**Background**
Shop chains want their floors swept during opening hours, and want the machine that does it to sell as it goes. They need a self-driving vacuum sweeper for dry dirt with a sales rack on top. Shop staff look after it. We expect to build 4,000 a year.

**Goals**
- Sweep at least 400 m² an hour at 0.5 m/s, travel at 0.7 m/s or more, and run 3 hours on a charge.
- Carry 5 kg of goods, at least 12 snack packs of 112 x 46 x 190 mm, between 700 and 1,100 mm above the floor, and show an A4 sign.
- Let staff change the dust bag, filters, battery and brush without tools and with the goods aboard. Opening it takes no more than 40 N.
- When it is dead, one person can wheel it away with the hands at 700 mm or higher.

**Constraints**
- Footprint within 550 x 550 mm at work. It turns about in a 700 mm aisle.
- At most 42 kg without goods. Two people can lift it over a step.
- Indoor hard floors and short carpet, door strips of 5 mm, and ramps of 5 degrees, on which it also holds with the power off. Damp tiles may have a friction of only 0.3.
- Fully laden, it stops short of a stair edge from top speed.
- It stops on a frontal touch of 30 N.
- Opened for service with a full rack, it does not tip on a 10 degree slope.
- It takes the stock 4 litre paper bag: 148 x 144 x 190 mm when full, with a card collar of 60 x 56 mm and a 32 mm mouth.
- Emergency stop to ISO 13850; openings near moving parts to ISO 13857.
- The maker machines, welds, forms sheet and assembles in house. Outside suppliers cover castings, forgings, plastics, rubber, extrusions, stampings, tube work, coatings, electronics and catalogue parts.

**Design reasoning**

**What the shop floor asks for**

Laden, the robot weighs 37 + 5 = 42 kg, or 412 N. On a 5 degree ramp 36 N pulls it back, and rolling drag adds about 8 N. The hard cases are grip on damp tiles, a 5 mm strip under a castor, and a full rack on whatever has to open.

**Turning and keeping grip**

1. *Drive wheels in the middle, with a pair of castors at each end.* The outermost corner, at the pedal, then sweeps a circle of about 605 mm. With the axle 180 mm further back, the front corner would sweep about 870 mm, too much for the aisle.

2. *A sprung axle.* A 5 mm strip under the front castors lifts a rigid axle by 5 x 198 / 344 = 2.9 mm, as the castor wheels trail their stems by 16 mm, and the tyres lose the floor. So each wheel sits on a die-cast arm that can rise 6 mm and drop 12. A 5.8 N/mm spring, pressed in 19 mm and 61 mm from the pivot, puts 110 x 61 / 85 = 79 N on the tyre. With 28 N of wheel and arm that makes 107 N. Both arms are pinned to one 12 mm shaft, so the wheels move together and the 416 mm track resists a side push.

3. *Hub motors of 3 N m, 8 N m peak.* The ramp needs 44 / 2 x 0.064 = 1.4 N m a wheel. A 50 mm castor meeting the strip from rest needs 0.75 of its load, about 75 N for the front pair, or 2.4 N m a wheel. A geared motor would have to fit beside the brush head; a hub motor fits inside the tyre. Its spring-applied brake gives 4 N m, so the pair holds 125 N.

**Sweeping the full width**

4. *A 309 mm roller with its motor ahead of and above it.* At 0.5 m/s it covers 0.309 x 0.5 x 3,600 = 556 m² an hour, or 500 with a tenth of overlap. A 67 mm motor in line with the roller would leave 242 mm and 392 m², under the target. A toothed belt, 16 to 40 teeth, turns 60 W at 3,750 rpm (0.15 N m) into 0.38 N m at 1,500 rpm. The roller is rated at 0.35 N m.

5. *A floating head.* Hood, roller and motor trail from the shaft that carries the wheel arms, and ride on two 36 mm wheels. A pedal lifts them for transport. The hood is an aluminium extrusion with solid ribs, drilled and tapped at both ends for the screws of its end plates.

6. *The bag before the fan.* It keeps the dirt off the impeller, and a foam filter behind it catches what a burst bag lets out. Three ports along the hood feed a 32 mm hose. At an estimated 15 l/s, still to be tested, the air in it moves at 19 m/s. The fan needs 0.06 N m at 18,000 rpm, or 113 W, from a 150 W unit. Air leaves the fan through 27 holes of 8 mm in the deck, and the robot through two filters at the back. An open window in the deck would let a hand reach the fan with a filter out. The holes add up to 1,360 mm², against 1,050 in the grid at the fan's inlet.

**Selling from a lid that must open**

7. *The rack stands on the lid.* Posts from the frame would have to pass the shells and the lid's edge. On the lid, the rack clamps to the two carrying arches and swings away with everything else. Its brackets are 4 mm steel, each with two 17 mm legs. A 50 N sideways shove gives 12.5 N x 154 mm / 45 mm³ = 43 MPa, even with each leg taken as a free cantilever.

8. *A sprung rod under the lid.* It pushes with 196 N, 47 mm from the hinge: 9.2 N m, or 25 N at the lid's tab. Opening a full rack takes an estimated 23 N with the rod, and so about 48 N without it. A 6 N m friction hinge holds the lid where it is left, except near the end, where a full rack leans it on the hinge's stop.

9. *The robot hangs from its lid when carried.* The arches are solid aluminium bar. A hook at the rear of the lid grips a steel portal on the deck, and the hinge stands on a steel post, so below the lid the lift runs through metal. Inside the lid it crosses ABS: M5 screws hold the arches to the moulding, and eight thread-forming screws hold the moulding to its aluminium liner. That is the weak link. Metal posts must carry the pull from the arches to the liner, the left inner one led past the opening for the lid's plug, proved by an overload test.

**Edges, touches and stops**

10. *Cliff sensors tilted 55 degrees.* The front pair sees the floor 380 mm ahead of the castors. The worst stop is with the tyres fully dropped, at 70 N each: 0.3 x 140 / 42 = 1.0 m/s². The controller caps the speed at 0.7 m/s, from which that takes 245 mm, plus 35 mm for a 50 ms reaction. From the 0.8 m/s that the wheels can reach, it would be 360 mm in all, with little to spare.

11. *A floating bumper.* Two springs hold it out with about 18 N, and light gates trip in its first millimetre. It has 8 mm of stroke, which cannot absorb a stop; lidar and depth camera must keep the distance. For whoever they miss, its face needs padding, as thick as the measured push on a shin demands, but clear of the cliff sensors' beams, which pass close over the bumper.

12. *Two stop loops.* Each contact of the stop button feeds its own relay, and the brakes drop. A knob behind the rear hatch lifts them by cable without current.

13. *A telescopic handle.* A fixed grip at pushing height would stand behind the goods. The tubes extend 220 mm and the hoop folds over the lid. A 100 N push bends each 25 x 1.5 mm tube with 50 N x 290 mm, or 24 MPa.

**Making 4,000 a year**

- Frame: mostly 2 and 3 mm steel, with 6 mm pads at the castors, laser cut, with no more than two bends a piece, welded and powder coated. Holes for bushes and press-in nuts are drilled in jigs.
- Covers, tub, fan housing and ducts: moulded ABS. The volume carries the tools. They ask for even walls, mostly 3 mm, about 1 degree of draft and few slides.
- Wheel arms and handle knuckles: die-cast aluminium, with bores finished afterwards.
- Hood, roller core and lid hook: sawn extrusions. Shafts: turned bar.
- Seals and floor lip: cut on steel-rule dies.
- Rack box: laser-cut acrylic, cemented.
- Bought: hub motors, fan, brush motor, castors, battery, computer, sensors, switches, hinge, hose, bag and filters.

**Cables and hose**

The wheel leads pass the pan in a grommet and plug into the axle ends with a bow for the swing. The lid's harness unplugs at the tub's flange and has a loop for opening. Two-core leads that must not be swapped have different plugs.

**Order of assembly**

1. Weld and coat the frame; press in nuts and standoffs.
2. Fit castors, springs, brush head, wheel arms, shaft, wheels and pedal.
3. Fit boards, hose, computer and lidar, then handle struts and the deck with its fan.
4. Add exhaust hood, side covers, rear shell and tub. Connect the harness, then close with front shell, bumper and rear cover.
5. Fit roller, filters, bag and battery, then lid, handle and rack.

For service, fold the hoop back and open the lid: bag and battery lift out. The filter grilles turn off by hand, and one thumb screw frees the roller.

**Check against the brief**

Three changes are not in the model below yet, and each holds up its release: the metal posts between arches and liner, the bumper's padding, and the switches that stop the roller.

- Sweeping: met, 500 m² an hour. Travel: met, 2 turns a second x 402 mm = 0.80 m/s, capped at 0.7 by the controller.
- Running time: not shown yet, as it hangs on an estimated draw. 25.2 V x 30 Ah x 0.8 / 200 W = 3.0 h with a fifth lost to age; at full suction, 260 W, it is 2.3 h. A pack of 23.7 Ah would miss it by a hair even when new, with 2.99 h. The 30 Ah come from 42 cells of 5 Ah, 21 mm thick and 70 mm long, seven in series and six abreast. Two layers, with room for 24 in each, fit the pack's 126 x 112 x 166 mm. At 70 g each they weigh 2.9 kg, which leaves 1.6 of the pack's 4.5 kg for its case and board. The estimated 200 W must be measured, as the sum leaves nothing to spare.
- Goods: met, 15 packs between 816 and 1,006 mm; 5 kg rated. A4 sign: met.
- Stock bag: met, its room is about 156 x 197 mm at the foot. Short carpet: to be tested.
- Tool-free service: met. Opening force: 23 N estimated, to be tested.
- Wheeling away: met, grip at about 805 mm.
- Footprint: met, about 475 x 475 mm. Turning: met, 605 mm. Both are without the bumper's padding, and must be checked again with it.
- Mass: 37 kg estimated, to be weighed. Two-person lift: missed as drawn, as the load crosses the ABS lid. The posts' way past the lid's plug and its cables has to be worked out, and the lift tested with them in.
- Ramp: met. Damp grip is 0.3 x 214 = 64 N against 44 N to climb. With the tyres fully dropped it is 42 N: enough to stay parked against 36, not to climb. At the foot of a 5 degree ramp they drop only about 7 mm.
- Door strips: met by calculation, to be tested. The brush head's hard edges ride 6 mm above the floor, at some cost in suction; at 5 mm a full-height strip would graze them. From rest on damp tiles, 75 N exceeds the 64 N of grip, so the drive program backs off for a run-up. At 0.3 m/s the laden robot carries 42 x 0.3² / 2 = 1.9 J, and lifting the front castors' 100 N by 5 mm takes 0.5 J, and the tyres' 214 N then 1.1 J.
- Stair edge: met by calculation, 245 + 35 = 280 mm against 380 from the capped 0.7 m/s; to be tested. Backwards, the rear pair sees only about 140 mm beyond the castors, so the controller must cap reverse lower: from 0.4 m/s the stop takes 80 + 20 = 100 mm.
- Touch: about 20 N plus friction trips it, to be tested. A soft stop against a shin is missed as drawn, until the padding's thickness is worked out.
- Tipping: estimated at 15 degrees, to be tested. On a slope the wheel springs can lift the rear castors and lean the opened robot forward by up to 12 / 146, or 4.7 degrees. The estimate has to be worked out with that lean; if it then falls short of 10, the hinge must stop the lid earlier.
- Emergency stop: two channels provided, conformity to be tested. The computer stays on after a stop. The button sits under the rack box, about 155 mm below its floor and 135 mm in from its rear edge. Whether that gives the ready access ISO 13850 asks for must be settled before release; if not, the button must move clear of the rack.
- Finger openings: ISO 13857 asks for 5 mm behind round holes of 4 to 8 mm. That is met at the fan's inlet, with 6 mm holes 13 mm from the impeller, and on its exhaust side with a filter out, with 8 mm holes 28 mm from it. Missed under the brush head: the roller and its pulley are open toward the floor, within reach once the robot is lifted, or the head by its pedal. A switch at each end of the head must stop the roller as soon as that end leaves the floor; its place, its feeler and its wiring have to be worked out.
- Volume: the processes suit 4,000 a year; not costed.

design.py (build123d, millimetres) builds the pieces and their assembly, and ends with product, the parts list, where each made piece names the folder of its shop programs. Its other words: bodies: what moves as one, the first standing still; joins: how the copies of a body hold; joints: a tree, each at 0 in the pose drawn; stops: copies that meet at the end of a range; couples: gears, screws, belts and cables; followers: pushed along until they touch; rolls: how it runs on the floor; springs: their two ends; cables: drawn only; order: each copy with the way it comes from, and how far; show: about six seconds of the product at work; along: threaded on before the wire is fixed; slings: cloth or cord fast to two bodies; carries: the load of its use; yearly: how many are made in a year; spec: the ratings, loads, sizes and flows of such a product; drives: what moves each axis; tools: tool points with their payload. Part 1 of 5:

FILE: design.py
import functools
import math

from build123d import *


# Autonomous vacuum sweeper with a sales rack. x to its right, y forward, origin on the floor between the drive wheels.
# Shells and frame pieces are drawn where they stand; pieces that repeat are drawn about their own origin.

WALL = 3  # moulded shells
SHEET, BEND_R = 2, 2  # sheet metal and its inner bend radius
DRAFT = 1
CLEAR = {3: 3.4, 4: 4.5, 5: 5.5, 6: 6.6, 8: 9}  # clearance holes
CLINCH_HOLE = {3: 4.2, 4: 5.4, 5: 6.4, 6: 8.7}  # shanks of self-clinching nuts
WELD_NUT = {6: (11, 5, 8, 0.75), 12: (19, 10, 14.8, 1.4)}  # DIN 929: across flats, height, hole for the centring collar, collar
LIMITER_D, LIMITER_GRIP, LIMITER_HEAD = 8, 0.08, (11, 1)  # steel sleeves carry the deck screws' preload through the plastic
STANDOFF_D, STANDOFF_H = 4.2, 8
BOSS_D, PILOT, PILOT_DEEP = 8, 3.1, 12  # boss and hole for a 3.9 thread-forming screw
GROMMET_HOLE, GROMMET_BORE = 30, 24
GASKET_T, GASKET_GAP = 3, 2  # foam seals: as cut, and as squeezed

# Heights
PAN_Z = 112  # top of the chassis pan
SKIRT_Z, CREASE_Z, WAIST_Z = 62, 212, 277  # base covers: lower edge, crease, top
DECK_Z = WAIST_Z - WALL  # top of the steel deck
SHOULDER_Z = 505  # top of the white shells
FLANGE_Z = SHOULDER_Z + WALL  # top of the tub
LIGHT_W, LIGHT_H = 6, 6
RIM_Z = SHOULDER_Z + LIGHT_H + 0.5  # lower edge of the lid
LINER_Z, LINER_T, LID_DECK_Z, TOP_Z = 512, 3, 531, 650

# Outlines seen from above: (x, y, corner radius) from the rear centre round the right side to the front centre
BASE_LOW = [(0, -247, 600), (228, -214, 74), (228, 100, 0), (0, 100, 0)]
BASE_CREASE = [(0, -244, 600), (225, -210, 73), (225, 100, 0), (0, 100, 0)]
BASE_TOP = [(0, -239, 390), (215, -168, 100), (215, 100, 0), (0, 100, 0)]
BUMPER_LOW = [(0, -100, 0), (238, -100, 0), (226, 206, 62), (0, 242, 700)]
BUMPER_CREASE = [(0, -100, 0), (235, -100, 0), (223, 203, 60), (0, 239, 700)]
BUMPER_TOP = [(0, -100, 0), (223, -100, 0), (211, 193, 49), (0, 227, 690)]
FRONT_ROWS = [  # white front shell: z, half width behind and at the corner, y of the corner, its radius, y of the nose
    (WAIST_Z, 218, 205, 184, 74, 225),
    (335, 217, 204, 177, 76, 220),
    (400, 215.5, 202, 160, 78, 207),
    (460, 214, 200.5, 137, 80, 189),
    (SHOULDER_Z, 213, 199, 115, 82, 172),
    (535, 212, 198, 99, 84, 159),
]
NOSE_R = 420
REAR_LOW = [(0, -238, 390), (169, -182, 56), (171, 0, 0), (0, 0, 0)]
REAR_TOP = [(0, -237, 470), (173.5, -191, 46), (175.5, 0, 0), (0, 0, 0)]
LID_RIM = [(0, -237, 470), (174, -191, 46), (174, -137, 2), (211, -137, 12), (199, 115, 82), (0, 172, NOSE_R)]
TOWER_FOOT = [(0, -216, 330), (159, -181, 48), (159, -95, 90), (112, 0, 110), (92, 127, 36), (0, 136, 250)]
TOWER_TOP = [(0, -205, 300), (149, -172, 42), (149, -120, 55), (97, -42, 60), (69, 124, 20), (0, 132, 200)]
DECK_EDGE = [(0, -229, 380), (166, -174, 40), (166, -80, 4), (206, -80, 4), (197, 177, 66), (0, 216, 410)]
BASE_MOUTH = [(0, -196, 200), (160, -158, 12), (160, -78, 4), (184, -78, 4), (184, 120, 0), (0, 120, 0)]
SHOULDER_MOUTH = [(0, -200, 0), (180, -200, 0), (177, 100, 28), (114, 100, 5), (114, 200, 0), (0, 200, 0)]
SLOT_WALL = [(0, -50, 0), (205, -50, 0), (205, 14, 4), (188, 16, 20), (112, 97, 40), (0, 97, 0)]  # back of the lidar slot

# Chassis
PAN_X, PAN_Y = 178, (-212, 188)
PAN_SIDE = [(-212, 96), (-208, 73), (-140, 78), (-128, 99), (-34, 99), (-20, 35), (22, 35), (98, 58), (118, 90), (188, 90)]  # lower edge of its flanges
UPRIGHT_X, UPRIGHT_Y, CROSS_Y = 160, -80, 86
UPRIGHT_W, UPRIGHT_FLANGE, UPRIGHT_NUT = 180, 24, (60, 14)
UPRIGHT_H = DECK_Z - SHEET - PAN_Z
BULKHEAD_X, BULKHEAD_FOOT, BULKHEAD_TOP = 80, 20, 62
PAN_CABLE, DECK_CABLE, LIGHT_CABLE, PLUG_HOLE = (0, 14), (-112, 42), (-165, 22), 10
CLIFF_SIZE, CLIFF_SCREW, CLIFF_TILT = (26, 16, 16), 9, 55
FRONT_CLIFF, FRONT_CLIFF_TURN, REAR_CLIFF = (120, 176), 20, (120, -170)

# Drive wheels. Both swing arms are pinned to one shaft, so the wheels rise and fall together and their track bears a push from the side.
WHEEL_D, WHEEL_W, WHEEL_X = 128, 42, 208
AXLE_Z, AXLE_D, AXLE_FLAT = WHEEL_D / 2, 16, 7
SWING_X, SWING_Y, SWING_Z, SWING_W, SWING_RANGE = 162.5, 85, 80, 24, (-4, 8)  # a wheel rises 6 and drops 12
SPRING_Y, SPRING_SEAT_Z, SWING_PIN = 24, 83, (4, 24)
SHAFT_D, BUSH_D, BUSH_L = 12, 14, 9  # cross shafts of bright bar h9
CLIP_GROOVE, CLIP_T, CLIP_PLAY, SHAFT_END = 9, 1.1, 0.4, 5  # DIN 6799 9
GROOVE_W = CLIP_T + 0.1
CASTOR_D, CASTOR_H, CASTOR_TRAIL = 50, 70, 16
CASTORS = [(91, -182), (145, 162)]  # the rear pair swivels clear of the raised head
POST_D, POST_THREAD = 22, 15
PAD_W, PAD_IN, PAD_T = 48, 22, 6  # leads a castor's moment out to the pan's flange

# Brush head. It trails from the swing shaft and rides on two wheels: 4 down to 16 up.
HEAD_RANGE, HEAD_WHEEL, HEAD_WHEEL_Y = (-1.2, 5), (36, 11.6), -32.5
JOG_Y, DRAW_X, DRAW_Z = -19, 141.5, (80, 97)  # its arms step in past the swing arms, and pass over the axles' plugs
BRUSH_Y, BRUSH_D = -93, 54
BRUSH_Z = BRUSH_D / 2
HOOD_X, HOOD_R, HOOD_TOP, HOOD_LIP, HOOD_RAMP, ARM_T = (-157, 171), 30, 62, 7, 35, 3
HEAD_LOW = 6  # the hard edges at its ends clear a door strip of 5
HOOD_PORTS = [(BRUSH_Y - 27, BRUSH_Z + 25), (BRUSH_Y + 36, BRUSH_Z - 10)]
CORE_D, BRUSH_BACK_D, BRUSH_ROWS, BRUSH_LEAD = 24, 30, 4, 300  # helical rows of bristles feed the dirt toward the hose from both ends
COLLAR, NOSE_L, DRIVE_PIN, DRIVE_PIN_AT = (15, 2), 20, (4, 16), 8  # the two short shafts that the roller sits on
BEARING, JOURNAL_D, PULLEY_SEAT_D = (10, 26, 8), 10.01, 9.99  # 6000-2RS on a journal m5; the pulley slips on
CUP_D, CUP_FLANGE, CUP_T, CUP_BORE, CUP_DEEP, CUP_SCREW = 30, 42, 2, 21, 17, 18
CAP_HOLE, CAP_D, CAP_SCREW = 56, 63, (BRUSH_Y - 38, BRUSH_Z)  # the roller leaves to the right, under the cover's skirt
BELT_PITCH, BELT_TEETH, BELT_W, BRUSH_TEETH, MOTOR_TEETH = 3, 67, 9, 40, 16  # HTD 201-3M
BELT_CENTRES, BELT_SLOPE, BELT_TAKE_UP = 57.35, 35, 1.5
GUARD_SCREWS, GUARD_DEEP, GUARD_WALL = [(BRUSH_Y - 13, 72), (BRUSH_Y + 19, 72)], 25.6, 1.8
LIP_Z, LIP_T, LIP_WALL, LIP_STRIP, LIP_PITCH = (0.3, 17), 1.5, 5, (10, 2), 76  # the lip is clamped under a strip
MOTOR_D, MOTOR_L, MOTOR_SCREW = 42, 67, 14.5  # size 775
MOTOR_Y, MOTOR_Z = BRUSH_Y + BELT_CENTRES * math.cos(math.radians(BELT_SLOPE)), BRUSH_Z + BELT_CENTRES * math.sin(math.radians(BELT_SLOPE))
PULLEY_X, PULLEY_HUB, PULLEY_FACE, PULLEY_RIM = HOOD_X[0] - ARM_T - 2.5, 7.5, 10.3, 1.2
HOSE_X, HOSE_Y, HOSE_BORE, HOSE_D, HOSE_BEND, CUFF_L = 113, BRUSH_Y, 32, 38, 45, 20
HOSE_Z = (PAN_Z + 6, 190, DECK_Z - 6)  # lower end, level run, upper end
# Three ports share the hood's length. They open into a channel that grows toward the hose: 10, 16 and 21 m/s in it at 15 l/s.
SUCTION_PORTS, SUCTION_PITCH = (20, 20, 25), 99  # diameters, from the hose leftward
DUCT_W, DUCT_H, DUCT_WALL, HOOD_FLAT, NECK_D = 30, (16, 28), 2.5, 48, 33
NOZZLE_SCREWS = [(x, s * 19) for x in (-190, -88, 14) for s in (1, -1)]  # from the hose's axis

# Pedal. Pressed, its lever lifts the head by 13 and a ball plunger holds it; a toe under it lets the head down.
PEDAL_EDGE = [(165, -236, 4), (183, -243, 14), (228, -188, 30), (230, -156, 8), (187.5, -156, 3), (187.5, -211, 2), (165, -215, 3)]
PEDAL_Z, PEDAL_SCREWS, TREAD_PITCH = (66, 84), [(198, -206), (212, -172)], 8
PEDAL_PIVOT, PEDAL_PRESS, LEVER_X, LEVER_T = (-150, 96), 18, PAN_X + 1, 4
LIFT_PIN, LIFT_GAP, PIN_D, PIN_L = (-95, 78), 3.7, 8, 12  # a shoulder screw, as under each wheel of the head
DETENT_AT, DETENT_HOLE, BALL_D, BALL_STROKE, PEDAL_STOP = (-198, 86), 6, 8, 2.5, (-178, 88)

# Base details
ARCH_R = 71
SEAM_X = 183  # between the rear cover and the side covers
SIDE_END_Y, BUMPER_END_Y, BUMPER_SEAM = 14, 24, (208, 200)
BUMPER_Z, BUMPER_TRAVEL, BUMPER_SWAY = (30, 196, 212), 8, 4  # lower edge, crease, top; its stroke to the buffers, and to each side
GUIDES, GUIDE_L, GLIDE_RING = [(52, 174), (-52, 174), (0, 71)], 10, (28, 8.2, 3.3)  # shoulder screws under the pan
BUMPER_SCREWS, BUFFER, CARRIER_X, CARRIER_T = [(60, 128), (60, 184)], 15, 71, 3
BUMPER_INSERT, BUMPER_INSERT_HOLE = 6, 7.5  # the melt has room under a heat-set insert
CARRIER_Y, CARRIER_Z = PAN_Y[1] + BUFFER + BUMPER_TRAVEL + 3.3, PAN_Z - SHEET - GUIDE_L + GLIDE_RING[2]  # a screw's head meets each buffer
GATE_X, GATE_Z, GATE_SCREW, GATE_BEAM, GATE_TRIP = 50, 156, 8, 15, 1  # the light gates trip in the bumper's first millimetre
SHELF_Z, SHELF_SCREWS = 208, [(62, 150)]  # floor of the lidar slot
LIDAR_Y, LIDAR_D, LIDAR_H, LIDAR_SCREW = 152, 72, 52, 17  # out of the bumper's reach, even at the end of its guides
MOUND_R, MOUND_H, MOUND_END = (37.5, 46, 54), 12, LIDAR_Y + 34  # the collar round the lidar: well, top and foot; where the bumper needs its room
POCKET_X, POCKET_Y, POCKET_Z = 178, (-164, -92), 224  # where a strut enters the base
HATCH_X, HATCH_Z, HATCH_PIVOT, HATCH_OPEN = (48, 150), (102, 204), (54, -237), 174
HATCH_SEAM = 61  # a line between its hinge and its leaf
NICK, NICK_Z = (18, 20), 141  # finger hole, half in the hatch and half beside it
PORT_Y, PORT_TOP, CHARGE_AT, MAGNET_AT, RELEASE_AT = -194, 196, (92, 146), (136, 159), (112, 176)  # bracket behind the hatch
KNOB_D, KNOB_OUT, KNOB_DEEP, KNOB_WIRE, RELEASE_STROKE = 26, 21, 40, 3, 10  # the brakes' hand release; while it is pulled the hatch won't shut
PEDAL_NOTCH = (162, -145, 112)  # x from, y to, z to
CLIFF_PAD, CLIFF_FIELD = (105, 150, 90, 2), (7, 1)  # x from, x to, z to, height; a field on it: margin, height
REAR_SCREWS, SIDE_SCREWS = [(40, -196), (128, -175)], [(195, -62), (195, -5)]
LUG_X, LUG_T, LUG_SCREW = 40, 2, (30, -204)  # the rear cover is screwed under the pan

# Waist details
DISC_D, DISC_Z = 236, 405
DISH_D, DISH_AT, DISH_TILT, DISH_DEEP, NOSE_D = 84, (0, 181, 446), 19, 8, 38
GRILLE_D, GRILLE_AT, GRILLE_TURN, GRILLE_HOLE = 110, (101, -192.5, 360), 17, 96
FILTER_D, PORT_D, PORT_Z, SEAT_Z = 90, 66, -35, -31
HOOKS, HOOK_R, HOOK_W, HOOK_BARB, BAYONET_TURN, BAYONET_PLAY = (60, 180, 300), 47.4, 10, 2.8, 30, 0.6
POWER_Y, POWER_Z, POWER_D = -214, 362, 19
PLUG_X, PLUG_Z, REAR_SEAM = 100, 462, (122, 163, 474)  # the seam: x from, x to, z
SHOULDER_SCREWS = [(192, -105), (190, 10), (135, 112)]
REAR_LIGHT, SIDE_LIGHT = (168, -172), (90, -85)  # ends of the light guides
LEDS = [(60, -203, 8), (191, -45, 93)]  # x, y, turn

# Air path, battery and boards
# Both wells lie as far back as they can, where the open lid leaves the most room: the pack lifts straight out.
BAG_BOX, BATTERY_BOX, BATTERY_KEY = (-7, 163, -126, 85), (-163, -21, -126, 2), 34  # x from, x to, y from, y to; a corner cut off as a key
STEP_Z, STEP_W, INLET_D, GUARD_HOLE, FOAM_T = 494, 7, 67, 6, 10
DUST_BAG, BAG_Z, BAG_COLLAR = (4, 152, -109, 35), (298, 488), (60, 56, 2)
RISER_Y, RISER_Z, RISER_D, ELBOW_Z, ELBOW_DEEP, ELBOW_REACH = 56, 440, 33, 462, 42, 28  # the bag is filled from the top
RISER_SEAT, STUB_WALL, STUB_LAP = 44, 2, (76, 66, 78)  # the hose ends on a stub of the chassis, and the tub seals on the stub's plate
SUCTION_AT, SUCTION_D, SUCTION_L, SUCTION_STEM = (55, 40), 18, 22, 10  # this sensor tells a full bag or a choked port or hose
FAN_X, FAN_Y, FAN_D, FAN_H, FAN_EAR, FAN_INLET, FAN_EYE = 35, -66, 100, 74, 55, 51, 40
POT, POT_Z, POT_WALL, LEAD_HOLE = (-45, 90, -178, 4), 215, 2.5, 16  # its floor leaves 95 over the control board
SUMP_D, SUMP_Z = 76, 180  # only the motor hangs lower
POT_TOP = DECK_Z - SHEET - GASKET_GAP
POT_SCREWS = [(x, y) for x in (POT[0] - 6.5, POT[1] + 6.5) for y in (-150, -20)]
VENT, VENT_HOLE = [(16 + 10 * i, -152.5 + 10 * j) for i in range(-4, 5) for j in (-1, 0, 1)], 8  # from the fan housing up into the exhaust hood; they keep fingers off the fan when a filter is out
EXHAUST_EDGE, EXHAUST_TOP = [(0, -178, 0), (44, -178, 12), (138, -149.3, 6), (138, -128, 6), (0, -128, 0)], 415
EXHAUST_STUD, EXHAUST_EAR_Z = (0, -185.5), DECK_Z + GASKET_GAP + WALL
TUB_SCREWS = [(-100, -102), (128, -102), (20, 24)]
BATTERY_Z, BATTERY_H, BATTERY_INSET = DECK_Z + WALL + 5, 166, 8  # the pack is 126 x 112
SOCKET_AT, SOCKET_SIZE, SOCKET_H = (-100, -30), (44, 16), 17
CONTROL_AT, CONTROL_SIZE, DRIVER_AT, DRIVER_SIZE = (-25, -93), (200, 116), (80, 26), (92, 64)  # a driver reaches the screw under the hose stub through its bore
CONTROL = Pos(*CONTROL_AT) * Rot(0, 0, 180)  # the battery's plug and the motors' fuses face the rear cover, the main fuse beside the fan housing
CONTROL_PLUGS = {
    "battery": (80, 48), "left wheel": (-20, 49), "right wheel": (-38, 49), "fan": (-54, 49), "brush": (-74, 49), "charger": (91, -14), "computer": (-90, -12), "suction": (-90, -29),
    "cliff 1": (-70, -52), "cliff 2": (-83, -52), "cliff 3": (-57, -52), "cliff 4": (-44, -52), "gate 1": (-31, -52), "gate 2": (-18, -52),
    "lights": (-8, -52), "console": (15, -52), "release": (32, -51), "power button": (43.5, -51), "right brake": (71, -51), "left brake": (83, -51),
}
DRIVER_PLUGS = {"motor": (-36, 0), "supply": (36, 0)}
BOARD_T, BOARD_HOLE_IN = 1.6, 5
BOARD_Z = PAN_Z - SHEET + STANDOFF_H
COMPUTER_Y, COMPUTER_SIZE, COMPUTER_EAR = 127, (100, 72, 36), (57, 112)

# Lid details
PANEL_Y, PANEL_Z, PANEL_SLOPE, PANEL_T = -110, 604, 27, 2  # middle of the screen
PANEL_EDGE = [(0, -105, 300), (148, -70, 42), (148, -10, 45), (106, 56, 14), (0, 56, 0)]
DISPLAY_T, DISPLAY_SCREW, DISPLAY_POCKET = 10, (72, 38), (82, -152, -62.5)  # it is screwed on two ledges in the lid
KEY_AT, KEY_SIZE = (54, -72), (22, 10)  # a touch key on each side of the start button
SCREEN, START_DOWN, START_D, START_COLLAR = (156, 88), 76, 22, (29, 12)
TROUGH_Z, TOP_REAR_Y = 628, -22
STOP_Y, WELL_D, WELL_DEEP, STOP_HOLE = 44, 84, 32, 22.3  # IEC 60947-5-1 panel hole
CAMERA_Y, CAMERA_Z, CAMERA_SIZE, CAMERA_SCREW = 132, 594, (22, 80, 24), 22
CAMERA_FOOT = [(12, 94)]
RANGE_X, RANGE_Y, RANGE_SIZE = 136, 74, (34, 18)
RANGE_TILT = 45  # they look forward and up, past the rack, for what overhangs the way
ARCH_ROOT, ARCH_TURN, ARCH_BAR, ARCH_BEND, ARCH_SPAN, ARCH_FOOT_Z, ARCH_SCREW = (58, 60), -18, (28, 16), 52, 133, 556, 10
ARCH_EDGE, ARCH_THREAD = 6, 12
HINGE_Y, HINGE_Z, HINGE_NOTCH, LID_OPEN = 142, 524, (66, 135), 50  # with 5 kg in the rack it still stands on a slope of 15 degrees
FOOT_Y, FOOT_T, HINGE_TAIL = (124, 146), 6, (57, 64, 14)  # the hinge's foot; its stop: x from, x to, radius
FOOT_SHIFT = 4  # the lid is set down so far back, and pushed forward to hook its catch
MAST_X, MAST_Y, MAST_T, BAR_SIZE = 55, 115, 3, (40, 8)  # the steel post under the hinge, and the bar that caps it
HINGE_SCREWS, TIE_SCREWS, LEAF_SCREWS = [(10, 138.7), (26, 138.7)], [(30, 111)], [(52, 116), (52, 96)]
LINER_END, LID_SOCKET, LID_SOCKET_SIZE, LID_SOCKET_SCREW = 124, (-55, 62), (40, 10), 24  # the lid's harness unplugs here
# The tab under the lid's rear rim is the lever of a catch. Its hook hangs plumb under its pivot, so the robot's weight on the arches can't open it.
CATCH_W, CATCH_T, TAB_Y = 64, 5, -226
CATCH_PIVOT, CATCH_SWING, CATCH_PIN, CATCH_SPRING_Y, CATCH_SCREW, CATCH_POST = (-157, 528), 5, (4, 16), -135, (20, -132), (41, -183)
STRIKE_Y, STRIKE_T, STRIKE_X, STRIKE_TONGUE, STRIKE_WINDOW = -159, 3, (141, 151), 45, (472, 483)  # a steel portal on the deck
# A sprung rod bears the lid's weight for the first 31 degrees, by when the rack stands over the hinge: 23 N at the tab lift it with 5 kg of goods.
LIFTER_AT, LIFTER_L, LIFTER_STROKE, LIFTER_W, LIFTER_TOP, LIFTER_HOLE, LIFTER_NOSE = (-32, 95), 120, 24, 30, 490, 12.5, 3
LINER_SCREWS, LID_FEET = [(183, -112), (180, -45), (112, 106), CATCH_POST], [(160, -150)]
REST_X, REST_SIZE = 66, (28, 15)

# Handle. Places along a strut are measured up from the knuckles' axis.
STRUT_X, STRUT_LEAN, HANDLE_TRAVEL = 196, 10, 220
KNUCKLE_Y, KNUCKLE_Z, KNUCKLE_D, KNUCKLE_W = -177, 562, 48, 20
CHANNEL_GAP = 27  # from a strut's axis forward to the face of its channel in the shells
STRUT_D, STRUT_WALL, STRUT_ENDS, STRUT_BOLTS = 32, 2, (-445, -46), (-368, -425)
TUBE_D, TUBE_WALL, NECK, SPIGOT_END, TUBE_SCREW = 25, 1.5, 29, 47, 38
FILLER_D, FILLER_W, INNER_END = 27.7, 16, -358
GLIDE_D, GLIDE_WALL, STOP_BUSH_L = 27.6, 1.2, 16  # the acetal bushes between the two tubes
BUSH_PIN = INNER_END + STOP_BUSH_L / 2
SADDLE_ENDS, SADDLE_W, STRUT_PIN = (-441, -352), 26, -396
SLEEVE_D, SLEEVE_BOTTOM, SLEEVE_SCREW, SLEEVE_SEAT = 39, -140, -114, 23
LATCH_PIVOT, LATCH_NOSE, LATCH_SPRING, LATCH_ENDS, LATCH_W, LATCH_SWING = (23, -84), -66, -95, (-100, -59), 26, 15
LATCH_PLATE, LATCH_SEAT, LATCH_HOLE, LATCH_PIN_SEAT, NOSE_WINDOW, PAWL_T, NOSE_SLOPE = 27, 20, 8.5, 3.1, 11, 3, 30
LATCH_WEDGE = (32, 28.8)  # how far out it stands under the thumb, and at its top
LATCH_HOLES = [LATCH_NOSE + 0.8 - down for down in (0, HANDLE_TRAVEL)]  # set high, as the nose swings in from above
HOOP_RISE, HOOP_PATH, HOOP_BEND, HOOP_RANGE = 30, [(STRUT_X, NECK), (STRUT_X, 70), (110, 162)], 56, 140
LOCK_TEETH, LOCK_TIP, LOCK_ROOT, LOCK_L, LOCK_STROKE, BUTTON_D = 18, 24, 21, 9, 5, 17
KNUCKLE_WEB, KNUCKLE_AXLE, LOCK_POCKET, LEG_SPAN, LEG_W, LEG_T = (LOCK_L / 2 + LOCK_STROKE, 12.4), (6, 25), (12.4, 6.5), 44, 5.4, 1.6

# Sales rack
RACK_X, RACK_Y, RACK_FOOT, RACK_TOP, RACK_LEG, RACK_T = 87, (10, 115), 134, 118, 17, 4
UBOLT_X, UBOLT_SPARE, UBOLT_PITCH = 114, 102, 38
UBOLT_Y = ARCH_ROOT[1] + (UBOLT_X - ARCH_ROOT[0]) * math.tan(math.radians(ARCH_TURN))
BOX_X, BOX_Y, BOX_Z, BOX_T, BOX_SCREWS = 175, (-91, 209), (812, 967), 4, [(105, 30), (105, 88)]
BAG_SIZE, BAG_ROWS, BAG_PITCH = (112, 46, 190), 5, 58  # snack bags
SIGN_SIZE, SIGN_BALL, SIGN_STEM, SIGN_TURN = (303, 216, 0.8), (15, -119, 1021), 25, (15, -29, 29)  # A4 pouch

X_AXIS, Y_AXIS, Z_AXIS = Vector(1, 0, 0), Vector(0, 1, 0), Vector(0, 0, 1)
SIDES = (1, -1)
STRUT = Plane((0, KNUCKLE_Y, KNUCKLE_Z)).rotated((STRUT_LEAN, 0, 0))  # z up the struts
HOOP = Plane((0, KNUCKLE_Y, KNUCKLE_Z)).rotated((HOOP_RISE, 0, 0))  # y toward the grip
CHANNEL = Plane(STRUT.origin + STRUT.y_dir * CHANNEL_GAP, X_AXIS, STRUT.y_dir)
PANEL = Plane((0, PANEL_Y, PANEL_Z)).rotated((PANEL_SLOPE, 0, 0))
DISH = Plane(DISH_AT).rotated((DISH_TILT - 90, 0, 0))
GRILLE = {s: Plane((s * GRILLE_AT[0], *GRILLE_AT[1:]), (s * X_AXIS).rotate(Axis.Z, s * GRILLE_TURN), (-Y_AXIS).rotate(Axis.Z, s * GRILLE_TURN)) for s in SIDES}
ARCH = {s: Pos(s * ARCH_ROOT[0], ARCH_ROOT[1]) * Rot(0, 0, 90 + s * (ARCH_TURN - 90)) for s in SIDES}
UPRIGHTS = [Pos(UPRIGHT_X, UPRIGHT_Y, PAN_Z) * Rot(0, 0, 90), Pos(-UPRIGHT_X, UPRIGHT_Y, PAN_Z) * Rot(0, 0, -90), Pos(0, CROSS_Y, PAN_Z) * Rot(0, 0, 180)]
DECK_SCREWS = [tuple((place * Pos(s * UPRIGHT_NUT[0], UPRIGHT_NUT[1])).position)[:2] for place in UPRIGHTS for s in SIDES]
WELL_SCREWS, HOOD_SCREWS = [DECK_SCREWS[k] for k in (0, 3, 5)], DECK_SCREWS[1:3]  # these hold the tub and the exhaust hood too
FAN_SCREWS = [(FAN_X + FAN_EAR * math.cos(math.radians(a)), FAN_Y + FAN_EAR * math.sin(math.radians(a))) for a in (45, 135, 225, 315)]
LIDAR_SCREWS = [(a * LIDAR_SCREW, LIDAR_Y + b * LIDAR_SCREW) for a in SIDES for b in SIDES]


# ---------------------------------------------------------------- drawing aids
def both(points):
    """The points and their mirror images on the left."""
    return [(s * p[0], *p[1:]) for s in SIDES for p in points]


def whole(half):
    return half + [(-x, y, r) for x, y, r in half[-2:0:-1]]


def oblong(x0, x1, y0, y1, r=0):
    x0, x1 = sorted((x0, x1))
    return [(x0, y0, r), (x1, y0, r), (x1, y1, r), (x0, y1, r)]


def centred(w, h, r=0, x=0, y=0):
    return oblong(x - w / 2, x + w / 2, y - h / 2, y + h / 2, r)


def rounded(corners, inset=0.0):
    """A closed outline through (x, y, radius), counter-clockwise, moved inward by inset."""
    edges, ends = [], []
    for a, b, c in zip(corners[-1:] + corners[:-1], corners, corners[1:] + corners[:1]):
        u, v = (Vector(*b[:2]) - Vector(*a[:2])).normalized(), (Vector(*c[:2]) - Vector(*b[:2])).normalized()
        turn = math.atan2(u.cross(v).Z, u.dot(v))
        if abs(turn) < 1e-6:
            continue
        inward = Z_AXIS.cross(u + v).normalized()
        tip = Vector(*b[:2]) + inward * (inset / math.cos(turn / 2))
        radius = max(b[2] - math.copysign(1, turn) * inset, 0.5) if b[2] else 0
        run = radius * math.tan(abs(turn) / 2)
        ends.append((tip - u * run, tip + inward * math.copysign(radius / math.cos(turn / 2) - radius, turn), tip + v * run))
    for (start, middle, end), following in zip(ends, ends[1:] + ends[:1]):
        if (end - start).length > 1e-6:
            edges.append(Edge.make_three_point_arc(start, middle, end))
        if (following[0] - end).length > 1e-6:
            edges.append(Edge.make_line(end, following[0]))
    return Wire(edges)


def round_about(circles):
    """The corners of the outline that runs counter-clockwise round circles (x, y, radius) like a belt."""
    normals = []
    for a, b in zip(circles, circles[1:] + circles[:1]):
        normals.append(math.atan2(b[1] - a[1], b[0] - a[0]) - math.acos((a[2] - b[2]) / math.dist(a[:2], b[:2])))
    corners = []
    for (x, y, r), before, after in zip(circles, normals[-1:] + normals[:-1], normals):
        sweep = (after - before) % math.tau
        parts = math.ceil(sweep / 2.5)
        for k in range(parts):
            angle, reach = before + sweep * (k + 0.5) / parts, r / math.cos(sweep / parts / 2)
            corners.append((x + reach * math.cos(angle), y + reach * math.sin(angle), r))
    return corners


def folded(line, t=SHEET, r=BEND_R):
    """The section of a sheet that is bent square along a centre line."""
    points = [Vector(*p) for p in line]
    ways = [(b - a).normalized() for a, b in zip(points, points[1:])]
    right, left = [], []
    for p, u, v in zip(points, ways[:1] + ways, ways + ways[-1:]):
        turn = round(u.cross(v).Z)
        out = (u + v if turn else u).cross(Z_AXIS) * (t / 2)
        right.append(((p + out).X, (p + out).Y, abs(turn) * (r + t * (turn > 0))))
        left.append(((p - out).X, (p - out).Y, abs(turn) * (r + t * (turn < 0))))
    return right + left[::-1]


def prism(corners, start, end, plane=Plane.XY, inset=0.0):
    return Solid.extrude(plane.offset(start) * Face(rounded(corners, inset)), plane.z_dir * (end - start))


def stack(rows, inset=0.0, ruled=True, plane=Plane.XY):
    """A solid lofted through rows of (z, corners) or (z, corners, further inset)."""
    return Solid.make_loft([plane.offset(row[0]) * rounded(row[1], inset + sum(row[2:])) for row in rows], ruled)


def drafted(corners, z0, z1, inset=0.0, draft=DRAFT, plane=Plane.XY):
    """A prism that has the outline at z0 and narrows toward z1."""
    return stack([(z0, corners), (z1, corners, abs(z1 - z0) * math.tan(math.radians(draft)))], inset, plane=plane)


def block(x0, x1, y0, y1, z0, z1):
    return Solid.make_box(abs(x1 - x0), abs(y1 - y0), abs(z1 - z0), Plane((min(x0, x1), min(y0, y1), min(z0, z1))))


def rod(d, start, way, length, d_end=None):
    plane = Plane(start, z_dir=way)
    return Solid.make_cone(d / 2, d_end / 2, length, plane) if d_end else Solid.make_cylinder(d / 2, length, plane)


def pin(d, start, way, length, draft=0.7):
    """A boss or a core pin with its draft."""
    return rod(d, start, way, length, d - 2 * length * math.tan(math.radians(draft)))


def turned(profile, plane=Plane.XY):
    """A solid of revolution about the plane's z from (radius, z)."""
    return Solid.revolve(plane * Face(Wire.make_polygon([(r, 0, z) for r, z in profile])), 360, Axis(plane.origin, plane.z_dir))


def domed(r, start, end, corner):
    """A round body about z whose end is rounded off."""
    return Solid.revolve(Plane.XZ * Face(rounded([(0, start, 0), (r[0], start, 0), (r[1], end, corner), (0, end, 0)])), 360, Axis.Z)


def sector(profile, span):
    """Part of a solid of revolution about z, to both sides of x."""
    return Solid.revolve(Face(Wire.make_polygon([(r, 0, z) for r, z in profile])), span, Axis.Z).rotate(Axis.Z, -span / 2)


def beyond(plane, offset=0.0):
    """All that lies in front of a plane."""
    return prism(centred(1800, 1800), offset, offset + 1200, plane)


def behind(plane, offset=0.0):
    return beyond(plane, offset - 1200)


def slab(z0, z1):
    return block(-400, 400, -400, 400, z0, z1)


def handed(shape, side):
    return shape if side > 0 else shape.mirror(Plane.YZ)


def cut(*solids):
    add(list(solids), mode=Mode.SUBTRACT)


def keep(solid):
    add(solid, mode=Mode.INTERSECT)


def drill(d, points, start, end, plane=Plane.XY):
    """Holes along the plane's z."""
    cut(*(rod(d, plane.from_local_coords((*p[:2], min(start, end))), plane.z_dir, abs(end - start)) for p in points))


def swung(y, z, about, degrees):
    """Where a point of the side view comes to lie when it turns about an axis along x."""
    moved = Vector(0, y - about[0], z - about[1]).rotate(Axis.X, degrees)
    return about[0] + moved.Y, about[1] + moved.Z


def on_strut(up):
    return tuple(STRUT.from_local_coords((0, 0, up)))[1:]


def board_holes(size, x=0, y=0):
    return [(x + a * (size[0] / 2 - BOARD_HOLE_IN), y + b * (size[1] / 2 - BOARD_HOLE_IN)) for a in SIDES for b in SIDES]


CONTROL_HOLES = board_holes(CONTROL_SIZE) + [(0, s * (CONTROL_SIZE[1] / 2 - BOARD_HOLE_IN)) for s in SIDES]
BOARD_SCREWS = [tuple((CONTROL * Pos(x, y)).position)[:2] for x, y in CONTROL_HOLES] + both(board_holes(DRIVER_SIZE, *DRIVER_AT))
FRONT_CLIFFS = [Pos(s * FRONT_CLIFF[0], FRONT_CLIFF[1], DECK_Z - SHEET) * Rot(0, 0, -s * FRONT_CLIFF_TURN) for s in SIDES]
REAR_CLIFFS = [Pos(x, y, PAN_Z - SHEET - PAD_T) * Rot(0, 0, 180) for x, y in both([REAR_CLIFF])]
FRONT_CLIFF_SCREWS, REAR_CLIFF_SCREWS = ([tuple((place * Pos(s * CLIFF_SCREW, 0)).position) for place in pair for s in SIDES] for pair in (FRONT_CLIFFS, REAR_CLIFFS))
GATE_SCREWS = both([(GATE_X, GATE_Z + s * GATE_SCREW) for s in SIDES])
SOCKET_SCREWS = [(SOCKET_AT[0] + s * (SOCKET_SIZE[0] / 2 - 5), SOCKET_AT[1]) for s in SIDES]
LID_SOCKET_SCREWS = [(LID_SOCKET[0] + s * LID_SOCKET_SCREW, LID_SOCKET[1]) for s in SIDES]


# ---------------------------------------------------------------- base covers
def strut_pocket(side, grow=0.0):
    return handed(drafted(oblong(POCKET_X, 290, *POCKET_Y, 8), POCKET_Z - grow, WAIST_Z + 5, -grow, -2), side)


@functools.cache
def base_body(inset=0.0):
    rows = [(SKIRT_Z - max(inset, 0), whole(BASE_LOW)), (CREASE_Z - inset / 6, whole(BASE_CREASE)), (WAIST_Z - inset, whole(BASE_TOP), -inset / 5)]
    return stack(rows, inset) - strut_pocket(1, inset) - strut_pocket(-1, inset)


def wheel_arch(r=ARCH_R):
    return prism(round_about([(0, AXLE_Z, r), (0, -60, r + 5)]), -300, 300, Plane.YZ)


def pedal_notch():
    x, y, z = PEDAL_NOTCH
    return drafted(oblong(x, 300, -300, y), SKIRT_Z - 20, z, draft=3)


def hatch_opening():
    return drafted(oblong(*HATCH_X, *HATCH_Z, 4), 260, 205, -0.5, plane=Plane.XZ) + finger_nick()


def finger_nick():
    return drafted(centred(*NICK, 3, HATCH_X[1], NICK_Z), 205, 260, draft=-0.6, plane=Plane.XZ)


def base_mouth(z=DECK_Z):
    """The opening inside the ledges by which the covers are screwed to the deck."""
    return drafted(whole(BASE_MOUTH), z, z + WALL + 1, draft=-3)


def rear_sector(grow=0.0):
    return drafted(oblong(-SEAM_X - 1, SEAM_X + 1, -300, POCKET_Y[0] - 3), SKIRT_Z - 1, WAIST_Z + 1, -grow, 0.6)


def side_sector():
    return drafted(oblong(150, 300, -300, SIDE_END_Y), SKIRT_Z - 1, WAIST_Z + 1, draft=0.6)


@functools.cache
def base_shell():
    return base_body() - base_body(WALL) - base_mouth()


def ledge_slots():
    """The rear cover's ledge slides in past the bosses of the white shell."""
    return [drafted(oblong(x - 5, x + 5, y - 5, y + 25, 4.5), DECK_Z, WAIST_Z + 1, draft=-2) for x, y in both(REAR_SCREWS)]


def make_rear_cover():
    x0, x1, top, proud = CLIFF_PAD
    with BuildPart() as cover:
        add(base_shell())
        for side in SIDES:  # raised pads over the rear cliff sensors
            pad = oblong(side * x0, side * x1, -270, -200)
            add(drafted(pad, SKIRT_Z, top, draft=3) - base_body(WALL / 2) - (slab(0, 100) - base_body(-proud)))
            add(drafted(pad, SKIRT_Z, top - CLIFF_FIELD[0], CLIFF_FIELD[0], 3) - base_body(WALL / 2) - (slab(0, 100) - base_body(-proud - CLIFF_FIELD[1])))
            cut(drafted(pad, SKIRT_Z, top - WALL, WALL, 3) & base_body(WALL - 1.7))
        keep(rear_sector())
        cut(pedal_notch(), hatch_opening(), *ledge_slots())
        under = PAN_Z - SHEET
        add(drafted(oblong(-LUG_X, LUG_X, -260, LUG_SCREW[1] + 7, 4), under, under - LUG_T, draft=2) & base_body(WALL / 2))
        drill(CLEAR[4], both([LUG_SCREW]), under - LUG_T, under)
    return cover.part


def side_cover(side):
    strut_y = KNUCKLE_Y + (KNUCKLE_Z - POCKET_Z) * math.tan(math.radians(STRUT_LEAN))
    with BuildPart() as cover:
        add(handed(base_shell(), side))
        keep(handed(side_sector(), side))
        cut(rear_sector(0.5), wheel_arch())
        drill(STRUT_D + 2.5, [(side * STRUT_X, strut_y)], POCKET_Z - WALL, POCKET_Z)
        drill(CLEAR[4], [(side * x, y) for x, y in SIDE_SCREWS], DECK_Z, WAIST_Z)
        if side > 0:
            cut(pedal_notch())
    return cover.part


def make_right_cover():
    return side_cover(1)


def make_left_cover():
    return side_cover(-1)


HATCH_LUGS = (PAN_Z + SHEET + 0.3, PORT_TOP - SHEET - 0.3)  # the knuckles lie between the bracket's lugs
HATCH_KNUCKLE, HATCH_PIN_SEAT = 20, 3.1  # its 3 mm pins are bonded in


def hatch_skin():
    return drafted(oblong(*HATCH_X, *HATCH_Z, 4), 205, 260, 0.6, plane=Plane.XZ)


def make_hatch():
    x, y = HATCH_PIVOT
    low, high = HATCH_LUGS
    with BuildPart() as hatch:
        add(base_body())
        cut(base_body(WALL))
        keep(hatch_skin())
        for z, way in ((low, Z_AXIS), (high, -Z_AXIS)):
            add(rod(7.4, (x, y, z), way, HATCH_KNUCKLE))
        cut(block(0, x + 6.5, -260, -200, 0, low), block(0, x + 6.5, -260, -200, high, 300))
        drill(HATCH_PIN_SEAT, [HATCH_PIVOT], low, low + HATCH_KNUCKLE - 2)
        drill(HATCH_PIN_SEAT, [HATCH_PIVOT], high - HATCH_KNUCKLE + 2, high)
        tip = Vector(MAGNET_AT[0], PORT_Y - SHEET, MAGNET_AT[1])
        add((rod(12, tip, -Y_AXIS, 40, 13) - rod(8.1, tip, -Y_AXIS, 3) - pin(7, tip, -Y_AXIS, 40)) & base_body(WALL / 2))  # carries the magnet
        cut(finger_nick(), block(HATCH_SEAM, HATCH_SEAM + 0.8, -260, -200, 0, 300) - base_body(0.5))
    return hatch.part


@functools.cache
def bumper_body(inset=0.0):
    low, crease, top = BUMPER_Z
    return stack([(low - inset, whole(BUMPER_LOW)), (crease - inset / 3, whole(BUMPER_CREASE)), (top - inset, whole(BUMPER_TOP), -inset / 2)], inset)


def bumper_mouth():
    return drafted(whole(BUMPER_TOP), BUMPER_Z[2] - WALL, BUMPER_Z[2] + 1, 15.5, -3)


def bumper_end():
    return drafted(oblong(-300, 300, -200, BUMPER_END_Y), 0, BUMPER_Z[2] + 1, 1.5, -0.6)


def make_bumper():
    seat, deep = CARRIER_Y + CARRIER_T, BUMPER_INSERT_HOLE
    with BuildPart() as bosses:
        for x, z in both(BUMPER_SCREWS):
            add(turned([(3.5, 0), (6.25, 0), (6.55, 25), (3.15, 25), (3.4, deep), (3.5, deep)], Plane((x, seat, z), z_dir=Y_AXIS)))
        for side in SIDES:  # flags that break the light gates; they lie level, so that the bumper may sway
            add(drafted(centred(14, 1.8, 0, side * GATE_X, GATE_Z), -PAN_Y[1] - GATE_BEAM - GATE_TRIP, -240, draft=-0.7, plane=Plane.XZ))
        keep(bumper_body(WALL / 2))
    with BuildPart() as bumper:
        add(bumper_body())
        cut(bumper_body(WALL), bumper_mouth(), bumper_end(), wheel_arch(ARCH_R + 5))
        for side in SIDES:  # a seam runs down each front corner
            cut(Pos(side * BUMPER_SEAM[0], BUMPER_SEAM[1]) * Rot(0, 0, -45 * side) * prism(centred(1.2, 30), 0, BUMPER_Z[1]) - bumper_body(0.6))
        add(bosses.part)
        drill(7, both(BUMPER_SCREWS), -seat - deep, -seat, Plane.XZ)  # for the inserts
    return bumper.part


def guide_window(x, y):
    """At rest a guide lies in the point of this V. A push from the side rides up a flank, and so drives the bumper back."""
    r, sway = PIN_D / 2, BUMPER_SWAY
    return round_about([(x + dx, y + dy, r) for dx, dy in ((0, 0), (sway, sway), (sway, BUMPER_TRAVEL + 3), (-sway, BUMPER_TRAVEL + 3), (-sway, sway))])


def make_bumper_carrier():
    """It floats under the pan; its long base keeps a low or a high push from cocking the bumper."""
    t, (x, y), tail = CARRIER_T / 2, GUIDES[0], GUIDES[2][1] - 10
    with BuildPart() as carrier:
        add(prism(folded([(tail, CARRIER_Z + t), (CARRIER_Y + t, CARRIER_Z + t), (CARRIER_Y + t, BUMPER_SCREWS[1][1] + 9)], CARRIER_T, CARRIER_T), -CARRIER_X, CARRIER_X, Plane.YZ))
        keep(prism(whole([(0, tail, 0), (16, tail, 6), (CARRIER_X, y - 20, 10), (CARRIER_X, 230, 0), (0, 230, 0)]), 0, 300))
        cut(*(prism(guide_window(*p), CARRIER_Z, CARRIER_Z + CARRIER_T) for p in GUIDES))
        cut(prism(whole([(0, 104, 0), (14, 104, 6), (x - 20, 145, 8), (x - 20, 195, 8), (0, 195, 0)]), CARRIER_Z, CARRIER_Z + CARRIER_T))
        cut(*(prism(centred(w, h, 3, at, GATE_Z), -CARRIER_Y - CARRIER_T, -CARRIER_Y, Plane.XZ) for w, h, at in ((22, 16, GATE_X), (22, 16, -GATE_X), (56, 52, 0))))
        drill(CLEAR[6], both(BUMPER_SCREWS), -CARRIER_Y - CARRIER_T, -CARRIER_Y, Plane.XZ)
    return carrier.part


def make_glide_ring():
    outer, bore, thick = GLIDE_RING
    with BuildPart() as glide:
        add(turned([(bore / 2, 0), (outer / 2, 0), (outer / 2 - 0.05, thick - 0.8), (outer / 2 - 1.5, thick), (bore / 2, thick)]))
    return glide.part


def slot_wall(inset=0.0):
    return drafted(whole(SLOT_WALL), SHELF_Z - WALL, DECK_Z - SHEET - 1.2 + inset, inset)


def shelf_edge():
    return drafted(whole(BUMPER_TOP), SHELF_Z - WALL, SHELF_Z, 12.5, 2)


def shelf_end():
    return drafted(oblong(-300, 300, 2, 300), SHELF_Z - WALL, DECK_Z, draft=3)


def mound(inset=0.0):
    (well, top, foot), z = MOUND_R, SHELF_Z + MOUND_H - inset
    section = [(well + inset, SHELF_Z - WALL), (foot - inset, SHELF_Z - WALL), (foot - inset, SHELF_Z - inset / 2), (top - inset / 2, z), (well + 0.4 + inset, z)]
    return Pos(0, LIDAR_Y) * turned(section) & drafted(oblong(-80, 80, 0, MOUND_END), SHELF_Z - WALL, z, inset, 3)


def make_lidar_shelf():
    with BuildPart() as shelf:
        add([shelf_edge(), mound()])
        cut(mound(2.5))
        add(slot_wall())
        cut(slot_wall(WALL))
        keep(shelf_end())
        drill(CLEAR[3], LIDAR_SCREWS, SHELF_Z - WALL, SHELF_Z)
        drill(CLEAR[4], both(SHELF_SCREWS), SHELF_Z - WALL, SHELF_Z)
        drill(14, [(0, LIDAR_Y)], SHELF_Z - WALL, SHELF_Z)
    return shelf.part


def pedal_body(inset=0.0):
    low, top = PEDAL_Z
    return stack([(low - inset, PEDAL_EDGE), (top - 4, PEDAL_EDGE, 0.5), (top - inset, PEDAL_EDGE, 3.5 - inset)], inset)


def make_pedal():
    low, top = PEDAL_Z
    rows = [-164 - TREAD_PITCH * k for k in range(9)]
    with BuildPart() as ribs:  # they stand on the lever's tread plate
        add([drafted(centred(90, 1.6, 0, 200, y), top - 2, low, draft=0.5) for y in (-172, -189, -206, -223)])
        add([pin(BOSS_D + 0.4, (x, y, top - 2), -Z_AXIS, top - 2 - low) for x, y in PEDAL_SCREWS])
        keep(pedal_body(1.25))
    with BuildPart() as pedal:
        add(pedal_body())
        cut(pedal_body(2.5))
        add(ribs.part)
        add([drafted(centred(90, 2, 0, 200, y), top, top + 0.7, draft=20) & prism(PEDAL_EDGE, top, top + 1, inset=6) for y in rows])  # tread
        cut(*(pin(PILOT, (x, y, low), Z_AXIS, top - 2.5 - low) for x, y in PEDAL_SCREWS))
    return pedal.part


# ---------------------------------------------------------------- white waist
@functools.cache
def front_body(inset=0.0):
    rows = []
    for k, (z, back, half, corner, radius, nose) in enumerate(FRONT_ROWS):
        lean = inset * 0.02 * k  # the nose leans back, so its wall is deeper when measured level
        rows.append((z - inset * (k == 0), whole([(0, -200, 0), (back, -200, 0), (half, corner - lean, radius), (0, nose - lean, NOSE_R)])))
    return stack(rows, inset, ruled=False)


def disc(grow=0.0):
    return rod(DISC_D + 2 * grow, (0, 100, DISC_Z), Y_AXIS, 200)


def dish(deeper=0.0):
    """The hollow round the boss in the front disc."""
    r, boss = DISH_D / 2, NOSE_D / 2
    floor = [(0, -1.5), (boss - 4, -2), (boss + 1, -DISH_DEEP), (boss + 7, -DISH_DEEP), (r - 6, -DISH_DEEP / 2), (r + 4, 1)]
    return turned([(a - deeper / 2 * (0 < a < boss + 2), z - deeper) for a, z in floor] + [(r + 4 + deeper, 6), (0, 6)], DISH)


def shoulder_mouth():
    return drafted(whole(SHOULDER_MOUTH), SHOULDER_Z - WALL, SHOULDER_Z + 1, draft=-3)


def make_front_shell():
    with BuildPart() as room:
        add(front_body(WALL))
        cut(slab(SHOULDER_Z - WALL, SHOULDER_Z + 1) - shoulder_mouth(), dish(WALL))
    with BuildPart() as shell:
        add(front_body())
        cut(room.part)
        cut(slab(SHOULDER_Z, 600) - disc(), behind(CHANNEL), dish())
        cut((disc(1.2) - disc() - slab(SHOULDER_Z, 600)) - front_body(0.7))  # the groove round the disc
        for x, y in both(SHOULDER_SCREWS):
            add(pin(BOSS_D, (x, y, SHOULDER_Z - WALL), -Z_AXIS, PILOT_DEEP - 1))
            cut(pin(PILOT, (x, y, SHOULDER_Z), -Z_AXIS, PILOT_DEEP))
    return shell.part

@functools.cache
def rear_body(inset=0.0):
    return stack([(WAIST_Z + inset, whole(REAR_LOW)), (SHOULDER_Z + inset, whole(REAR_TOP))], inset)


def grille_recess(side, grow=0.0):
    r = GRILLE_D / 2 + 0.7 + grow
    return turned([(0, -grow), (r, -grow), (r + 2.5, 6 - grow / 2), (r + 11, 17), (0, 17)], GRILLE[side])


def port(d, z, side, grow=0.0):
    """A hole on a grille's axis that flares enough to be drawn straight back; it is d across at z."""
    flare = math.tan(math.radians(GRILLE_TURN + 2))
    return turned([(0, z - 2), (d / 2 - 2 * flare + grow, z - 2), (d / 2 + 8 * flare + grow, z + 8), (0, z + 8)], GRILLE[side] if side else Plane.XY)


def bayonet_notches(side):
    notch = drafted(oblong(40, HOOK_R + HOOK_BARB - 0.1, -HOOK_W / 2 - 2.8, HOOK_W / 2 - 0.2), -WALL - 2, 1, draft=-GRILLE_TURN - 2)
    return [GRILLE[side] * (Rot(0, 0, a + BAYONET_TURN) * notch) for a in HOOKS]


def bayonet_stop(edge, way):
    return drafted(oblong(HOOK_R + 1, HOOK_R + 5, *sorted((edge, edge + 4.4 * way))), -WALL, -WALL - 2, draft=GRILLE_TURN + 2)


def power_recess(grow=0.0):
    return rod(POWER_D + 7 + 2 * grow + 4 * bool(grow), (0, POWER_Y + grow, POWER_Z), -Y_AXIS, 8 + grow, POWER_D + 23 + 3 * grow)


def wing_span():
    """How far out the faces of the strut channels reach."""
    return prism([(-214.5, WAIST_Z, 0), (214.5, WAIST_Z, 0), (210, SHOULDER_Z, 0), (-210, SHOULDER_Z, 0)], 0, 300, Plane.XZ)


def make_rear_shell(hole=GRILLE_HOLE):
    with BuildPart() as room:
        add(rear_body(WALL))
        add(rear_body(WALL).moved(Pos(0, 0, -2 * WALL)) & block(-200, 200, POCKET_Y[0] - 6, 0, 0, WAIST_Z + 2 * WALL))  # the ledge runs along the back only
        cut(grille_recess(1, WALL), grille_recess(-1, WALL), power_recess(WALL))
    with BuildPart() as shell:
        add(rear_body())
        add(prism(centred(600, 900), -WALL, 0, CHANNEL) & wing_span())
        cut(room.part)
        cut(beyond(CHANNEL, -0.2), base_mouth(WAIST_Z), grille_recess(1), grille_recess(-1), power_recess())
        for side in SIDES:
            cut(port(hole, -WALL, side), *bayonet_notches(side))
            pip = rod(2.2, (HOOK_R + 1.9, HOOK_W / 2 + 1.1, -WALL), -Z_AXIS, BAYONET_PLAY - 0.2, 0.5)  # a hook clicks over it, against the filter's seal
            catches = (pip, bayonet_stop(-HOOK_W / 2 - 0.2, -1), Rot(0, 0, BAYONET_TURN) * bayonet_stop(HOOK_W / 2 + 0.6, 1))  # a stop ends the turn each way
            add([GRILLE[side] * (Rot(0, 0, HOOKS[0]) * part) for part in catches])
            cut(block(side * REAR_SEAM[0], side * REAR_SEAM[1], -240, -170, REAR_SEAM[2] - 0.8, REAR_SEAM[2]) - rear_body(0.5))
            cut(rod(12, (side * PLUG_X, -200, PLUG_Z), -Y_AXIS, 20, 12.6) - rear_body(0.6))  # seats of the two blanking plugs
        drill(POWER_D + 0.2, [(0, POWER_Z)], -POWER_Y - WALL, -POWER_Y, Plane.XZ)
        add([pin(9, (x, y, WAIST_Z), -Z_AXIS, WALL, 2) for x, y in both(REAR_SCREWS)])  # it stands on the deck, so the cover below comes off alone
        drill(CLEAR[4], both(REAR_SCREWS), DECK_Z, WAIST_Z + WALL)
    return shell.part


GRILLE_PLATE, GRILLE_TOP = (2, 4), 8


def hook_windows():
    return [Rot(0, 0, a) * drafted(oblong(HOOK_R, HOOK_R + HOOK_BARB + 0.1, -HOOK_W / 2 - 0.3, HOOK_W / 2 + 0.3), -WALL, 9, draft=-1) for a in HOOKS]


def grille_spokes(inset=0.0):
    """Three spokes to turn it by, hollow from behind."""
    reach = FILTER_D / 2 - 5 if inset else GRILLE_D / 2 - 3
    return [Rot(0, 0, turn) * drafted(oblong(-2, reach, inset - 6, 6 - inset), GRILLE_PLATE[0 if inset else 1], GRILLE_TOP - inset, draft=8) for turn in (0, 120, 240)]


def make_grille():
    r, (under, face), top = GRILLE_D / 2, GRILLE_PLATE, GRILLE_TOP
    holes = [Vector(reach, 0).rotate(Axis.Z, 60 + (k - (count - 1) / 2) * step) for reach, count, step in ((15, 1, 0), (23.5, 3, 22), (32, 4, 19), (41, 6, 14.5)) for k in range(count)]
    with BuildPart() as grille:
        add(turned([(r, BAYONET_PLAY), (r, under + 0.6), (r - 0.2, top - 1), (r - 1.2, top), (r - 2.8, top), (r - 3.6, face), (0, face), (0, under), (r - 2.4, under), (r - 2.2, BAYONET_PLAY)]))
        add(grille_spokes())
        cut(*grille_spokes(2))
        drill(6, [tuple(p.rotate(Axis.Z, turn)) for p in holes for turn in (0, 120, 240)], under, face)
        inner, tip, low = HOOK_R - 2, HOOK_R + HOOK_BARB, -WALL - 2.6
        hook = [(inner, under), (inner + 0.2, low), (tip - 0.6, low), (tip, -WALL), (HOOK_R, -WALL), (HOOK_R, under)]
        add([Rot(0, 0, a) * prism([(*p, 0) for p in hook], -HOOK_W / 2, HOOK_W / 2, Plane.XZ) for a in HOOKS])  # a bayonet, which the filter's seal keeps tight
        cut(*hook_windows())
    return grille.part


def light_guide(zone):
    with BuildPart() as guide:
        add(prism(whole(LID_RIM), SHOULDER_Z, SHOULDER_Z + LIGHT_H))
        cut(prism(whole(LID_RIM), SHOULDER_Z, SHOULDER_Z + LIGHT_H, inset=LIGHT_W))
        keep(zone)
    return guide.part


def make_rear_light_guide():
    return light_guide(block(-REAR_LIGHT[0], REAR_LIGHT[0], -300, REAR_LIGHT[1], 0, 600))


def make_side_light_guide():
    return light_guide(block(SIDE_LIGHT[0], 300, SIDE_LIGHT[1], 300, 0, 600))


# ---------------------------------------------------------------- lid
def console_cut(grow=0.0):
    """Takes the screen's slope and the hoop's trough off the tower."""
    slope = math.tan(math.radians(PANEL_SLOPE))
    face_z = PANEL_Z - PANEL_T / math.cos(math.radians(PANEL_SLOPE))
    side = [(-230, face_z + (-230 - PANEL_Y) * slope, 0), (PANEL_Y + (TROUGH_Z - face_z) / slope, TROUGH_Z, 0), (TOP_REAR_Y - 0.5, TROUGH_Z, 0), (TOP_REAR_Y + 0.5, TOP_Z + 22, 0), (-230, TOP_Z + 22, 0)]
    return prism(side, -200, 200, Plane.YZ, -grow)


def display_pocket(grow=0.0):
    x, rear, front = DISPLAY_POCKET
    return drafted(oblong(-x, x, rear, front, 1), PANEL_Z - 45, TOP_Z + 1, 0.3 - grow, -0.6) & beyond(PANEL, -DISPLAY_T - grow)


@functools.cache
def lid_body(inset=0.0):
    rim, bar_w, bar_h = whole(LID_RIM), *ARCH_BAR
    with BuildPart() as tower:
        add(stack([(LID_DECK_Z - inset - 1, whole(TOWER_FOOT)), (TOP_Z - inset, whole(TOWER_TOP))], inset))
        cut(console_cut(inset), display_pocket(inset), rod(WELL_D - 8 + 2 * inset, (0, STOP_Y, TOP_Z - WELL_DEEP - inset), Z_AXIS, WELL_DEEP + inset, WELL_D + 2 * inset))
        cut(*(ARCH[s] * drafted(oblong(-0.3, 80, -bar_w / 2 - 0.2, bar_w / 2 + 0.2), TOP_Z - bar_h - inset, TOP_Z + 1, -inset, -1) for s in SIDES))
    with BuildPart() as body:
        add(stack([(RIM_Z - inset, rim), (RIM_Z + 11 - inset / 2, rim, 1), (LID_DECK_Z - inset, rim, 8 - inset / 2)], inset))
        add(tower.part)
        for side in SIDES:  # flared feet of the carrying arches
            add(ARCH[side] * stack([(LID_DECK_Z - 9, centred(25, 48, 9, ARCH_SPAN - 2.5)), (ARCH_FOOT_Z - inset, centred(bar_h + 2, bar_w + 2, 7, ARCH_SPAN))], inset))
    return body.part


def hinge_notch():
    return drafted(oblong(-HINGE_NOTCH[0], HINGE_NOTCH[0], HINGE_NOTCH[1], 200), RIM_Z - 1, LID_DECK_Z + 1, draft=-1)


DISPLAY_SCREWS = [PANEL.location * Pos(a * DISPLAY_SCREW[0], b * DISPLAY_SCREW[1], -DISPLAY_T - WALL) for a in SIDES for b in SIDES]
KEYS = [PANEL.location * Pos(x, y, -PANEL_T) for x, y in both([KEY_AT])]


def console_openings():
    """Under the screen panel: windows for the start button and the display's back, slots for its screws, holes for the keys' leads, and the hollows of two posts."""
    x, rear, front = DISPLAY_POCKET
    edges = [oblong(-17.2, 17.2, -192, rear - 8, 8), oblong(20 - x, x - 20, rear + 9, front - 9, 5)]
    windows = [drafted(edge, LID_DECK_Z + 10, TROUGH_Z + 5, draft=-0.6) for edge in edges]
    seats = [(place * Pos(0, 0, WALL / 2)).position for place in DISPLAY_SCREWS]
    holes = [drafted(centred(w, h, 1.6, p.X, p.Y), p.Z - 4, p.Z + 5, draft=-0.6) for w, h, points in ((CLEAR[3], 4.6, seats), (5, 5, [key.position for key in KEYS])) for p in points]
    return windows + holes + [rod(7.2, (x, y, LID_DECK_Z), Z_AXIS, 40, 8.2) for x, y in both([CATCH_POST])]


def tab_notch():
    """Its roof stops the catch, which then lifts the lid."""
    roof = [(*swung(y, RIM_Z + CATCH_T, CATCH_PIVOT, -CATCH_SWING), 0) for y in (-213, TAB_Y - 5)]
    side = prism([(roof[1][0], RIM_Z - 1, 0), (roof[0][0], RIM_Z - 1, 0), *roof], -CATCH_W, CATCH_W, Plane.YZ)
    return side & drafted(centred(CATCH_W + 1.4, 600), RIM_Z - 1, LID_DECK_Z)
